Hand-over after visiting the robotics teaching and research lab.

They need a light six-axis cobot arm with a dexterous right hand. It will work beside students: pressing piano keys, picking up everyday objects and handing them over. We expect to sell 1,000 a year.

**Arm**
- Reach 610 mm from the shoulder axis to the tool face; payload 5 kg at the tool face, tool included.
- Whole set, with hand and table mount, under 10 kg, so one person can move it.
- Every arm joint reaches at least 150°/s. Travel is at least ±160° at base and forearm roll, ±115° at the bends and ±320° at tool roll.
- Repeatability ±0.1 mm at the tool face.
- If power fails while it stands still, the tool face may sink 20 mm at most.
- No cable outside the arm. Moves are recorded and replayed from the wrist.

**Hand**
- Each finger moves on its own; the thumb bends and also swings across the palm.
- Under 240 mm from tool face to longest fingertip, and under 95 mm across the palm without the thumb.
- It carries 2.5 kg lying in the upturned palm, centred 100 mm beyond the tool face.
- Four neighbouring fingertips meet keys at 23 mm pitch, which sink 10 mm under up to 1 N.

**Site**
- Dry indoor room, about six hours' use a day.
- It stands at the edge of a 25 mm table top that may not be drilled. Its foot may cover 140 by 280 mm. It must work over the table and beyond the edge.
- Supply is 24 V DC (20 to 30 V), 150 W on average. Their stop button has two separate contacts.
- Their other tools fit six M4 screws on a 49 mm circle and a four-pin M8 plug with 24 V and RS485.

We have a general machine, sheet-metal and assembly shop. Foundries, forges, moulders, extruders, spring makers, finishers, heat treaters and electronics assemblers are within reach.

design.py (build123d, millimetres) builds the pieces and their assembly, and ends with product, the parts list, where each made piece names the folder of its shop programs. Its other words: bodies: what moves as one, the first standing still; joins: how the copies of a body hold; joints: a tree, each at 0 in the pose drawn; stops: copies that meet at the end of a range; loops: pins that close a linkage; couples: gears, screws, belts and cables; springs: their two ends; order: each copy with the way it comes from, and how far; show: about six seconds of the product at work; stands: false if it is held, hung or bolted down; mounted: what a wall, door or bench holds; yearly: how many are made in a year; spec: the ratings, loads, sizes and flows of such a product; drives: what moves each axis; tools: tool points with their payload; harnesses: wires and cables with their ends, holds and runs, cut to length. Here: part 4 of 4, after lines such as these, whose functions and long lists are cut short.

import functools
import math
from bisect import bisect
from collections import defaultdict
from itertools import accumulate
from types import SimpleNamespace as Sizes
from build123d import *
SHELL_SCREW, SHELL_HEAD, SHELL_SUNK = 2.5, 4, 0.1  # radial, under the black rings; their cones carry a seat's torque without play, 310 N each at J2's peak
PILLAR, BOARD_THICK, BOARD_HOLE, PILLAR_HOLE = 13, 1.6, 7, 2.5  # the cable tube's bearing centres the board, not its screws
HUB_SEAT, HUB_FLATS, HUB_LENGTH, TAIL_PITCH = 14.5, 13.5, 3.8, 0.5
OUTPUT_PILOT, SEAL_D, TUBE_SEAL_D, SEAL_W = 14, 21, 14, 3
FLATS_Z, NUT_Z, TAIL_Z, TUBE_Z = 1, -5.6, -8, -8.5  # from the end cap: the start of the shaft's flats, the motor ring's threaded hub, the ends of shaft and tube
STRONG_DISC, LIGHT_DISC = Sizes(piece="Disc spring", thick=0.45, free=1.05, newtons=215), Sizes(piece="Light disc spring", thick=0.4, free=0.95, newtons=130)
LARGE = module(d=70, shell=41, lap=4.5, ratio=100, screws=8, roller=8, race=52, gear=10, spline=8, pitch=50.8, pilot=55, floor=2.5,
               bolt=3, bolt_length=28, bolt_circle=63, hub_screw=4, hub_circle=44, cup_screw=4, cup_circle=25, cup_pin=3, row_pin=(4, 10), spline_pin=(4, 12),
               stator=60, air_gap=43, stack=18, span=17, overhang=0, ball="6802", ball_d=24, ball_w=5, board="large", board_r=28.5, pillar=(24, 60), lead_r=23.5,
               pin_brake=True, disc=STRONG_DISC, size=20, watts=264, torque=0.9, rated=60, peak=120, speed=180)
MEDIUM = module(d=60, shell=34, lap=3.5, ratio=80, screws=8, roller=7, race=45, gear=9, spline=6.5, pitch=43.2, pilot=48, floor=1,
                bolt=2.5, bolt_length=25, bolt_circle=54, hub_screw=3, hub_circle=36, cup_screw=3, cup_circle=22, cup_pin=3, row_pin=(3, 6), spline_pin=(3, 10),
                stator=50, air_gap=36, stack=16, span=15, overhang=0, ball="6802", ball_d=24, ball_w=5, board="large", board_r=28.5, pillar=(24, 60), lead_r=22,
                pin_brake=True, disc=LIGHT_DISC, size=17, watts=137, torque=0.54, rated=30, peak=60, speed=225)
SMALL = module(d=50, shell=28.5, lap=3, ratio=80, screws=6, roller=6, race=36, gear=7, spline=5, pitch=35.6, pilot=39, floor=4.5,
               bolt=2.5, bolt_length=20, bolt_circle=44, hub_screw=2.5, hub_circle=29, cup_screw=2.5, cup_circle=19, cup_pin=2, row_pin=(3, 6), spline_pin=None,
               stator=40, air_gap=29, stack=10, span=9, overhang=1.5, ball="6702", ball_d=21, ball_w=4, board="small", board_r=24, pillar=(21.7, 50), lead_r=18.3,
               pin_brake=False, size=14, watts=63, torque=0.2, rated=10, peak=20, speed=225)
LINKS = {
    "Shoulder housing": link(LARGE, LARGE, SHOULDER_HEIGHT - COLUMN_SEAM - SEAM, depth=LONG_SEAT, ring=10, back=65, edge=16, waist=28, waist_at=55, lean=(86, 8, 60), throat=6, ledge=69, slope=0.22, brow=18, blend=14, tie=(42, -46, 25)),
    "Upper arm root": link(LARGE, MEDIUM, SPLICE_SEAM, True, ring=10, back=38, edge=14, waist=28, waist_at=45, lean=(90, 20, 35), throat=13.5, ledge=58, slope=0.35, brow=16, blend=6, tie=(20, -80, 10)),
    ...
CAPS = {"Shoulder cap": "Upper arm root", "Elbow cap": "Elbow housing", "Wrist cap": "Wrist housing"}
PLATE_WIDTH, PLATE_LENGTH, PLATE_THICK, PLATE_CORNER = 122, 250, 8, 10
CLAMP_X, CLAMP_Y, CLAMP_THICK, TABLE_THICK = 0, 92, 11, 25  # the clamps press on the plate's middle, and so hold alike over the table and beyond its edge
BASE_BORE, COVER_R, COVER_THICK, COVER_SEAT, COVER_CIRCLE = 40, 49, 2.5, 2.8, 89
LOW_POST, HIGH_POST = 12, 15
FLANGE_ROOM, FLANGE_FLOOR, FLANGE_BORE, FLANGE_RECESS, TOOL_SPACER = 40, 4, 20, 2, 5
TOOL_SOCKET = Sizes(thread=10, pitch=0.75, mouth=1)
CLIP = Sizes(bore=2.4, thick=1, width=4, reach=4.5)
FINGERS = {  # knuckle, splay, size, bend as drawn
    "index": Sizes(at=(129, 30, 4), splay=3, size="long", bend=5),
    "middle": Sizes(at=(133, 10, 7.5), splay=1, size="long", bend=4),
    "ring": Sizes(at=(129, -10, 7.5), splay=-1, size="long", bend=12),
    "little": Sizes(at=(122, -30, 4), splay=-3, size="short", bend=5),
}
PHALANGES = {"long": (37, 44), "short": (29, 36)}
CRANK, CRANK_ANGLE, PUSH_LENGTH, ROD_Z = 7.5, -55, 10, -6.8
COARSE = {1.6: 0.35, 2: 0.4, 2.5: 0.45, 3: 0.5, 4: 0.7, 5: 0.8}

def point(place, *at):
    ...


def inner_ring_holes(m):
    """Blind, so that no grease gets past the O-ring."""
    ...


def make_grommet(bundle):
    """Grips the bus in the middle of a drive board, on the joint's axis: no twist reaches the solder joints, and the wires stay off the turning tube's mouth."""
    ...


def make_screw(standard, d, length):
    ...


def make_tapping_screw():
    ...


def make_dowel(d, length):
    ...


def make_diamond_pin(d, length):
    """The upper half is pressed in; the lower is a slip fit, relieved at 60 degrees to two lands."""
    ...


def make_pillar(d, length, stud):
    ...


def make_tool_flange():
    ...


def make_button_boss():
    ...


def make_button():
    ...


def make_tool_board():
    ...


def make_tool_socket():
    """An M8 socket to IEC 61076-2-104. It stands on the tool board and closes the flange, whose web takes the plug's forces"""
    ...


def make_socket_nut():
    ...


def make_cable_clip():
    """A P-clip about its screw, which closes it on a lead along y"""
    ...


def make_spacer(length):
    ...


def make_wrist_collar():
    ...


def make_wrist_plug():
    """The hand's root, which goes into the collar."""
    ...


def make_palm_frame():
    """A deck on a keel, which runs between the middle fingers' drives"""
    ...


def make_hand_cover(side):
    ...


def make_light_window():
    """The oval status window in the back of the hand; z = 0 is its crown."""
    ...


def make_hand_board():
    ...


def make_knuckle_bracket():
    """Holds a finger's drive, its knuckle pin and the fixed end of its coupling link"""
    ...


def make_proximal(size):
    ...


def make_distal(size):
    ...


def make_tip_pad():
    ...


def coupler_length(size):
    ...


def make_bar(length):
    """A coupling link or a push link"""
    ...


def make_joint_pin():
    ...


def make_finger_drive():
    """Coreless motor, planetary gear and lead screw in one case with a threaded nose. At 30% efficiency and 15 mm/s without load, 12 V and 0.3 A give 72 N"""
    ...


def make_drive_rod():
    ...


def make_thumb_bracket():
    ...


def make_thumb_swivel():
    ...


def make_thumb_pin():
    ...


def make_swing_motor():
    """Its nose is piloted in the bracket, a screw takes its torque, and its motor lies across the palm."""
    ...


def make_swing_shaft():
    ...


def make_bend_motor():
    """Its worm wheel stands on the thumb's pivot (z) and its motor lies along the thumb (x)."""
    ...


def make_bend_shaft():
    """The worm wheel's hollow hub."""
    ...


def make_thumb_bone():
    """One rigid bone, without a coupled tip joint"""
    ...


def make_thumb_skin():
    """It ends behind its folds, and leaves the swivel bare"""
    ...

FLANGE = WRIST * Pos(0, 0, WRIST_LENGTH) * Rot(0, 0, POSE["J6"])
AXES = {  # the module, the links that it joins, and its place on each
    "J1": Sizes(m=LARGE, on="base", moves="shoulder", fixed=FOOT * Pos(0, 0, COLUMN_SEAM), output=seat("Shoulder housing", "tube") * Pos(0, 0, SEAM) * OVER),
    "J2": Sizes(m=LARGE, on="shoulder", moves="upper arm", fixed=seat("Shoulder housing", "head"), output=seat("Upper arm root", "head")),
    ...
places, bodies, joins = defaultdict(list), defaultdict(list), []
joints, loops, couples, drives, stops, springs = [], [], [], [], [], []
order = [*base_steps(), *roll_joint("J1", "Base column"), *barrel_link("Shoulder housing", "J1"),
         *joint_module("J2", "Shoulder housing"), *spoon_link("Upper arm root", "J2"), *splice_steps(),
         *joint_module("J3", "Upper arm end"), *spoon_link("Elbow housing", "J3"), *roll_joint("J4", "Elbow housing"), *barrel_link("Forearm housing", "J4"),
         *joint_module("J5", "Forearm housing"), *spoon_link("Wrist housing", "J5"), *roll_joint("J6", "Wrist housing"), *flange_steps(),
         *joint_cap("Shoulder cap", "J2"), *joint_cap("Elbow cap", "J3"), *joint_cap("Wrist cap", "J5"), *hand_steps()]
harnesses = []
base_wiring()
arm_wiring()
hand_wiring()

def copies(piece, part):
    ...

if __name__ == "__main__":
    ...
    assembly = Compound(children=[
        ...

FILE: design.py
        *copies("Board pillar", make_pillar(2, PILLAR, 3)),  # Board pillar
        *copies("Wrist board pillar", make_pillar(2, PILLAR, 6)),  # Wrist board pillar
        *copies("Grommet 4", make_grommet(4)),  # Grommet 4
        *copies("Grommet 2.4", make_grommet(2.4)),  # Grommet 2.4
        *copies("Teach button", make_button()),  # Teach button
        *copies("Replay button", make_button()),  # Replay button
        *copies("Tool flange", make_tool_flange()),  # Tool flange
        *copies("Button boss", make_button_boss()),  # Button boss
        *copies("Tool board", make_tool_board()),  # Tool board
        *copies("Cable clip", make_cable_clip()),  # Cable clip
        *copies("Spacer", make_spacer(2)),  # Spacer
        *copies("Long spacer", make_spacer(TOOL_SPACER)),  # Long spacer
        *copies("Tool socket", make_tool_socket()),  # Tool socket
        *copies("Socket nut", make_socket_nut()),  # Socket nut
        *copies("Wrist collar", make_wrist_collar()),  # Wrist collar
        *copies("Wrist plug", make_wrist_plug()),  # Wrist plug
        *copies("Palm frame", make_palm_frame()),  # Palm frame
        *copies("Hand board", make_hand_board()),  # Hand board
        *copies("Light window", make_light_window()),  # Light window
        *copies("Knuckle bracket", make_knuckle_bracket()),  # Knuckle bracket
        *copies("Finger drive", make_finger_drive()),  # Finger drive
        *copies("Drive rod", make_drive_rod()),  # Drive rod
        *copies("Tip pad", make_tip_pad()),  # Tip pad
        *copies("Joint pin", make_joint_pin()),  # Joint pin
        *copies("Thumb bracket", make_thumb_bracket()),  # Thumb bracket
        *copies("Thumb swivel", make_thumb_swivel()),  # Thumb swivel
        *copies("Swing motor", make_swing_motor()),  # Swing motor
        *copies("Bend motor", make_bend_motor()),  # Bend motor
        *copies("Thumb bone", make_thumb_bone()),  # Thumb bone
        *copies("Thumb skin", make_thumb_skin()),  # Thumb skin
        *copies("Swing shaft", make_swing_shaft()),  # Swing shaft
        *copies("Bend shaft", make_bend_shaft()),  # Bend shaft
        *copies("Thumb pin", make_thumb_pin()),  # Thumb pin
        *copies("Back cover", make_hand_cover(1)),  # Back cover
        *copies("Palm cover", make_hand_cover(-1)),  # Palm cover
        *copies("Palm post", make_pillar(2, 20, 2.5)),  # Palm post
        *copies("Push link", make_bar(PUSH_LENGTH)),  # Push link
        *copies("Inner segment long", make_proximal("long")),  # Inner segment long
        *copies("Outer segment long", make_distal("long")),  # Outer segment long
        *copies("Coupling link long", make_bar(coupler_length("long"))),  # Coupling link long
        *copies("Inner segment short", make_proximal("short")),  # Inner segment short
        *copies("Outer segment short", make_distal("short")),  # Outer segment short
        *copies("Coupling link short", make_bar(coupler_length("short"))),  # Coupling link short
        *copies("Dowel 2x5", make_dowel(2, 5)),  # Dowel 2x5
        *copies("Dowel 2x6", make_dowel(2, 6)),  # Dowel 2x6
        *copies("Dowel 2x12", make_dowel(2, 12)),  # Dowel 2x12
        *copies("Dowel 3x6", make_dowel(3, 6)),  # Dowel 3x6
        *copies("Dowel 3x10", make_dowel(3, 10)),  # Dowel 3x10
        *copies("Dowel 3x12", make_dowel(3, 12)),  # Dowel 3x12
        *copies("Dowel 4x12", make_dowel(4, 12)),  # Dowel 4x12
        *copies("Diamond pin 3", make_diamond_pin(*MEDIUM.spline_pin)),  # Diamond pin 3
        *copies("Diamond pin 4", make_diamond_pin(*LARGE.spline_pin)),  # Diamond pin 4
        *copies("Screw M2x4", make_screw("ISO4762", 2, 4)),  # Screw M2x4
        *copies("Screw M2x6", make_screw("ISO4762", 2, 6)),  # Screw M2x6
        *copies("Screw M2x8", make_screw("ISO4762", 2, 8)),  # Screw M2x8
        *copies("Screw M2x10", make_screw("ISO4762", 2, 10)),  # Screw M2x10
        *copies("Screw M2x12", make_screw("ISO4762", 2, 12)),  # Screw M2x12
        *copies("Screw M2.5x6", make_screw("ISO4762", 2.5, 6)),  # Screw M2.5x6
        *copies("Screw M2.5x8", make_screw("ISO4762", 2.5, 8)),  # Screw M2.5x8
        *copies("Screw M2.5x14", make_screw("ISO4762", 2.5, 14)),  # Screw M2.5x14
        *copies("Screw M2.5x20", make_screw("ISO4762", 2.5, 20)),  # Screw M2.5x20
        *copies("Screw M2.5x25", make_screw("ISO4762", 2.5, 25)),  # Screw M2.5x25
        *copies("Screw M3x6", make_screw("ISO4762", 3, 6)),  # Screw M3x6
        *copies("Screw M3x8", make_screw("ISO4762", 3, 8)),  # Screw M3x8
        *copies("Screw M3x10", make_screw("ISO4762", 3, 10)),  # Screw M3x10
        *copies("Screw M3x16", make_screw("ISO4762", 3, 16)),  # Screw M3x16
        *copies("Screw M3x28", make_screw("ISO4762", 3, 28)),  # Screw M3x28
        *copies("Screw M4x8", make_screw("ISO4762", 4, 8)),  # Screw M4x8
        *copies("Screw M4x16", make_screw("ISO4762", 4, 16)),  # Screw M4x16
        *copies("Screw M5x16", make_screw("ISO4762", 5, 16)),  # Screw M5x16
        *copies("Countersunk screw M2x6", make_screw("ISO10642", 2, 6)),  # Countersunk screw M2x6
        *copies("Countersunk screw M2x8", make_screw("ISO10642", 2, 8)),  # Countersunk screw M2x8
        *copies("Countersunk screw M2x10", make_screw("ISO10642", 2, 10)),  # Countersunk screw M2x10
        *copies("Countersunk screw M2x12", make_screw("ISO10642", 2, 12)),  # Countersunk screw M2x12
        *copies("Countersunk screw M2.5x8", make_screw("ISO10642", 2.5, 8)),  # Countersunk screw M2.5x8
        *copies("Set screw M2.5x3", make_screw("ISO4026", 2.5, 3)),  # Set screw M2.5x3
        *copies("Shell pin 3", make_dowel(*SMALL.row_pin)),  # Shell pin 3
        *copies("Shell pin 4", make_dowel(*LARGE.row_pin)),  # Shell pin 4
        *copies("Shell screw 8", make_screw("small-head countersunk screw", SHELL_SCREW, 8)),  # Shell screw 8
        *copies("Shell screw 10", make_screw("small-head countersunk screw", SHELL_SCREW, 10)),  # Shell screw 10
        *copies("Panel screw", make_screw("ISO7380", 2.5, 8)),  # Panel screw
        *copies("Joint screw", make_screw("wafer-head screw", 1.6, 3)),  # Joint screw
        *copies("Collar bolt", make_screw("small-head cap screw", 4, 25)),  # Collar bolt
        *copies("Cover screw", make_tapping_screw()),  # Cover screw
    ])


# ---------------------------------------------------------------- the product

def made(material, finish, *names):
    return {name: {"folder": name.lower().replace(" ", "_"), "material": material, "finish": finish} for name in names}


def bought(what, finish, grams, *threads, **more):
    return {"bought": what, "finish": finish, "grams": grams, **({"threads": list(threads)} if threads else {}), **more}


def thread(male, d, z0, z1, pitch=None, at=(0, 0)):
    return {"male": male, "d": d, "pitch": pitch or COARSE[d], "from": [*at, z0], "to": [*at, z1]}


def pillar(d, length, stud):
    return bought(f"hexagon pillar M{d} x {length}, male-female", "brass", round(0.012 * d * d * length, 1), thread(True, d, 0, -stud), thread(False, d, length, length - 6))


def module_pieces(m, *grams):
    """Reducer and output bearing are bought with this module's bolt circles; motor torque x ratio x 0.7 gives the rated torque. The rotor shaft is cut from tempered bar, 30 HRC.
    Shut in and uncooled, at 16 kPa in their air gaps, the three motors hold 63, 31 and 13 N m at the joint for long."""
    roller = f"sealed crossed roller bearing {OUTPUT_PILOT} x {m.d} x {m.roller} with bolt holes"
    gear = f"strain wave reducer component set, short cup, high torque, size {m.size}, {m.ratio}:1"
    motor = f"frameless torque motor {m.stator} x {m.stack}, 24 V {m.watts} W, {m.torque} N m, up to 3000 rpm"
    blind_threads = [thread(False, h["tap"], h["at"][2], round(h["at"][2] + h["along"][2] * h["tap_depth"], 1), at=h["at"][:2]) for h in inner_ring_holes(m)]
    return {**made("rubber NBR", "black rubber", f"Black ring {m.name}"), **made("ABS", "white plastic", f"White band {m.name}"),
            **made("aluminium 7075-T6", "aluminium", f"Output flange {m.name}", f"Gear housing {m.name}"),
            **made("aluminium 6061-T6", "black anodised aluminium", f"Motor housing {m.name}", f"End cap {m.name}"),
            **made("alloy steel 42CrMo4", "blackened steel", f"Rotor shaft {m.name}"), **made("stainless steel 304", "stainless steel", f"Cable tube {m.name}"),
            f"Crossed roller inner {m.name}": bought(roller, "steel", grams[0], *blind_threads), f"Crossed roller outer {m.name}": bought(roller, "steel", grams[1]),
            f"Circular spline {m.name}": bought(gear, "steel", grams[2]), f"Flexspline {m.name}": bought(gear, "steel", grams[3]), f"Wave generator {m.name}": bought(gear, "steel", grams[4]),
            f"Stator {m.name}": bought(motor, "copper", grams[5]), f"Magnet rotor {m.name}": bought(motor, "steel", grams[6])}


WHITE, GREY, GUNMETAL = "#f2f4f6 paint", "#66727e plastic", "#59606e paint"
FINGER_DRIVE = "micro linear actuator 10 mm, coreless motor 12 V 4 W, planetary gear, self-locking lead screw, 15 mm/s, potentiometer, 10 stroke, fork reamed 1.98 for a pressed pin"
SWING_MOTOR, BEND_MOTOR = (f"self-locking worm gear motor 10 mm, 12 V 3 W, with potentiometer and {shaft}" for shaft in ("hexagon shaft", "hollow shaft"))
SOLENOID = "pull solenoid 15 x 10 x 8, 36 ohm, 6 V 1 W, pulled in at 24 V, with hardened pin, 2.5 stroke"
DISC_BRAKE, CLAMP = "spring-applied disc brake 35 x 10, 24 V 3 W, 0.3 N m", "deep-throat G-clamp, 50 mm opening, 75 mm throat"

pieces = {
    **made("aluminium 6061-T6", "#c9ccce anodised aluminium", "Table plate"),
    **made("aluminium A356", WHITE, "Base column", *LINKS),
    **made("aluminium 5052-H32", WHITE, "Bottom cover", "Connector panel"),
    **made("ABS", "#f2f4f6 plastic", *CAPS),
    **made("aluminium 6061-T6", WHITE, "Tool flange", "Button boss"),
    **made("aluminium 6061-T6", "#c3c9d0 anodised aluminium", "Wrist collar"),
    **made("aluminium 6061-T6", "aluminium", "Splice sleeve", "Wrist plug", "Thumb bone"),
    **made("aluminium 7075-T6", "black anodised aluminium", "Palm frame", "Thumb bracket", "Thumb swivel", "Knuckle bracket"),
    **made("aluminium A356", GUNMETAL, *[f"{end} segment {size}" for end in ("Inner", "Outer") for size in PHALANGES]),
    **made("stainless spring steel 301", "stainless steel", "Push link", "Coupling link long", "Coupling link short"),
    **made("stainless steel 420", "stainless steel", "Joint pin"),  # tempered bar, 600 MPa yield
    **made("PC-ABS", GREY, "Back cover", "Palm cover"),
    **made("PC", "#6f8f90 plastic", "Light window"),
    **made("rubber NBR", "#66727e rubber", "Thumb skin", "Tip pad"),
    **made("steel C45", "blackened steel", "Brake wheel", "Clutch spacer", "Thumb pin"),
    **made("phosphor bronze", "bronze", "Clutch plate"),
    **made("brass C360", "brass", "Bearing seat"),
    **made("aluminium 7075-T6", "aluminium", "Shoulder flange"),
    **made("spring steel", "steel", "Brake spring"),
    **made("FR4", "green plastic", "Controller board", "Power board", "Drive board large", "Drive board small", "Tool board", "Hand board"),
    **module_pieces(LARGE, 108, 105, 112, 28, 92, 215, 104),
    **module_pieces(MEDIUM, 72, 66, 69, 21, 48, 131, 70),
    **module_pieces(SMALL, 38, 43, 38, 13, 27, 59, 24),
    **{f"Bearing 6802 {part}": {"bought": "BEARING 6802"} for part in ("inner", "outer")},
    **{f"Bearing 6702 {part}": bought("ball bearing 6702, 15 x 21 x 4", "steel", 1.7) for part in ("inner", "outer")},
    **{f"Bearing 6700 {part}": bought("ball bearing 6700, 10 x 15 x 3", "steel", 0.7) for part in ("inner", "outer")},
    **{f"Wave washer {d}": bought(f"wave washer {d} for ball bearings", "steel", 0.3) for d in (21, 24)},
    "Lip seal": bought("shaft lip seal 15 x 21 x 3", "black rubber", 1, material="rubber NBR"),
    "Tube seal": bought("shaft lip seal 10 x 14 x 3", "black rubber", 0.5, material="rubber NBR"),
    **{f"Grommet {bundle}": bought(f"cable grommet {bundle} x {BOARD_HOLE} for a {BOARD_THICK} panel", "black rubber", 0.2, material="rubber NBR") for bundle in (2.4, 4)},
    **{disc.piece: bought(f"disc spring 21 x 14.6 x {disc.thick}, {disc.free} high when free, {disc.newtons} N as fitted", "steel", round(1.4 * disc.thick, 1)) for disc in (STRONG_DISC, LIGHT_DISC)},
    "Braking resistor": bought("power film resistor TO-247, 2.2 ohm, rated 100 W, for braking pulses", "black plastic", 4),
    "O-ring": {"bought": "ORING 12.2x1"},
    "Brake solenoid": bought(SOLENOID, "zinc steel", 8), "Brake pin": bought(SOLENOID, "steel", 0.9),
    "Disc brake": bought(DISC_BRAKE, "zinc steel", 36), "Brake disc": bought(DISC_BRAKE, "steel", 9),
    "Motor encoder ring": bought("multipole encoder ring 35 mm on a threaded steel hub, incremental 16 bit", "steel", 8, thread(False, HUB_SEAT, NUT_Z, TAIL_Z, TAIL_PITCH)),
    "Output encoder ring": bought("nonius encoder ring 29 mm on a steel hub with an H6 bore and a bearing spigot, 32 and 31 pole pairs, absolute 18 bit", "steel", 5),
    "Motor read head": bought("magnetic encoder read head, MA600 on a carrier, 3.3 V", "black plastic", 0.1),
    "Output read head": bought("nonius encoder read head, iC-MU on a carrier, 5 V", "black plastic", 0.1),
    "Board pillar": pillar(2, PILLAR, 3), "Wrist board pillar": pillar(2, PILLAR, 6), "Palm post": pillar(2, 20, 2.5),
    "Low post": pillar(2.5, LOW_POST, COVER_THICK), "High post": pillar(2.5, HIGH_POST, 6),
    "Power socket": bought("push-pull hybrid panel socket, M12 thread, 2 x 16 A and 4 signal pins", "steel", 12, thread(True, 12, 0, -6, 1)),
    "IO socket": bought("M12 panel socket, A-coded, 4 pins", "steel", 12, thread(True, 12, 0, -6, 1)),
    "Power switch": bought("latching push switch 12 mm with status light ring, 24 V", "steel", 8, thread(True, 12, 0, -6, 1)),
    "Antenna socket": bought("SMA bulkhead socket", "brass", 3, thread(True, 6.35, 0, -6, 0.706), thread(True, 6.35, 1.5, 8, 0.706)),
    "Antenna": bought("2.4 GHz stub antenna, SMA", "black plastic", 3, thread(False, 6.35, 3, 8, 0.706)),
    "Power plug": bought("push-pull hybrid plug, 2 x 16 A and 4 signal pins, moulded on its cable", "black plastic", 15),
    "Clamp frame": bought(CLAMP, "#e00a1e paint", 280, thread(False, 8, -PLATE_THICK - TABLE_THICK - 21, -PLATE_THICK - TABLE_THICK - 8, 1.25)),
    "Clamp screw": bought(CLAMP, "zinc steel", 22, thread(True, 8, -PLATE_THICK - TABLE_THICK - 25, -PLATE_THICK - TABLE_THICK - 5, 1.25)),
    "Teach button": bought("push button 8 mm, green, 24 V 0.1 A", "#18a85a plastic", 3, thread(True, 8, 0, -7, 0.75)),
    "Replay button": bought("push button 8 mm, blue, 24 V 0.1 A", "#2458c8 plastic", 3, thread(True, 8, 0, -7, 0.75)),
    "Spacer": bought("spacer 2.2 x 4 x 2", "brass", 0.1), "Long spacer": bought(f"spacer 2.2 x 4 x {TOOL_SPACER}", "brass", 0.4),
    "Cable clip": bought(f"P-clip {CLIP.bore} for an M2 screw, nylon", "white plastic", 0.1),
    "Tool socket": bought("M8 panel socket, 4 pins, female, 4 A, rear mounting, with board pins", "steel", 6, thread(True, TOOL_SOCKET.thread, TOOL_SOCKET.mouth, -FLANGE_FLOOR, TOOL_SOCKET.pitch)),
    "Socket nut": bought("panel nut M10 x 0.75, 12 across flats", "steel", 0.7, thread(False, TOOL_SOCKET.thread, 0, -FLANGE_RECESS, TOOL_SOCKET.pitch)),
    "Finger drive": bought(FINGER_DRIVE, "steel", 16, thread(True, 8, 0, 5, 0.75)), "Drive rod": bought(FINGER_DRIVE, "steel", 3),
    "Swing motor": bought(SWING_MOTOR, "steel", 20), "Swing shaft": bought(SWING_MOTOR, "steel", 1),
    "Bend motor": bought(BEND_MOTOR, "dark grey paint", 20), "Bend shaft": bought(BEND_MOTOR, "steel", 1),
    **{name: {"bought": name.replace(kind, standard)} for name in places
       for kind, standard in {"Screw": "ISO4762", "Countersunk screw": "ISO10642", "Set screw": "ISO4026"}.items() if name.startswith(kind)},
    **{f"Dowel {d}x{n}": bought(f"hardened dowel pin {d} x {n}, to ISO 8734", "steel", round(0.006 * d * d * n, 2)) for d, n in ((2, 5), (2, 6), (2, 12), (3, 6), (3, 10), (3, 12), (4, 12))},
    **{f"Diamond pin {d}": bought(f"hardened diamond locating pin {d} x {n}, straight, press fit", "steel", round(0.005 * d * d * n, 2)) for d, n in (MEDIUM.spline_pin, LARGE.spline_pin)},
    **{f"Shell pin {d}": bought(f"hardened dowel pin {d} x {n}, to ISO 8734", "steel", round(0.006 * d * d * n, 2)) for d, n in (SMALL.row_pin, LARGE.row_pin)},
    **{f"Shell screw {n}": bought(f"small-head countersunk socket screw M{SHELL_SCREW} x {n}, head {SHELL_HEAD}, 12.9", "blackened steel", 0.04 * n, thread(True, SHELL_SCREW, -1, -n)) for n in (8, 10)},
    "Countersunk screw M2.5x8": {"bought": "ISO10642 M2.5x8", "finish": "stainless steel"},
    "Panel screw": {"bought": "ISO7380 M2.5x8"}, "Cover screw": {"bought": "TAPPING 2.2x9.5"},
    "Joint screw": bought("wafer-head socket screw M1.6 x 3, head 5", "stainless steel", 0.2, thread(True, 1.6, 0, -3)),
    "Collar bolt": bought("small-head socket cap screw M4 x 25, head 5.5", "blackened steel", 2.6, thread(True, 4, 0, -25)),
}

product = {
    "name": "Six-axis cobot arm with dexterous hand",
    "yearly": 1000,
    "pieces": pieces,
    "bodies": dict(bodies),
    "joins": joins,
    "joints": joints,
    "stops": stops,
    "loops": loops,
    "couples": couples,
    "springs": springs,
    "drives": drives,
    "tools": [{"on": "Tool flange-1", "at": point(FLANGE, 0, 0, 0), "payload_kg": 5}],
    "harnesses": harnesses,
    "order": order,
    "show": [
        {"move": {"index finger": 2, "ring finger": -1}, "seconds": 0.4},
        {"move": {"index finger": 0, "middle finger": 2, "little finger": 2}, "seconds": 0.4},
        {"move": {"J1": 40, "J2": -30, "J3": -10, "J4": -25, "J5": -25, "middle finger": 0, "little finger": 0}, "seconds": 1.3},
        {"move": {"J1": 65, "J2": -50, "J3": -20, "J4": -70, "J5": -70, "J6": 150, "thumb swing": 50}, "seconds": 1.3},
        {"move": {"index finger": 5, "middle finger": 7, "ring finger": 6.5, "little finger": 7.5, "thumb bend": 10}, "seconds": 1},
        {"move": {name: 0 for name in [*AXES, "thumb swing", "thumb bend", *(f"{finger} finger" for finger in FINGERS)]}, "seconds": 1.8},
        {"move": {"index finger": 2, "little finger": 2}, "seconds": 0.4},
    ],
    "stands": False,
    "mounted": ["Table plate-1", "Clamp screw-1", "Clamp screw-2"],
    # Arm 7,200 g and hand 540 g; the plate's 650 g and the clamps' 600 g are estimates
    "spec": {"grams": 8990, "volts": 24, "watts": 150},
}
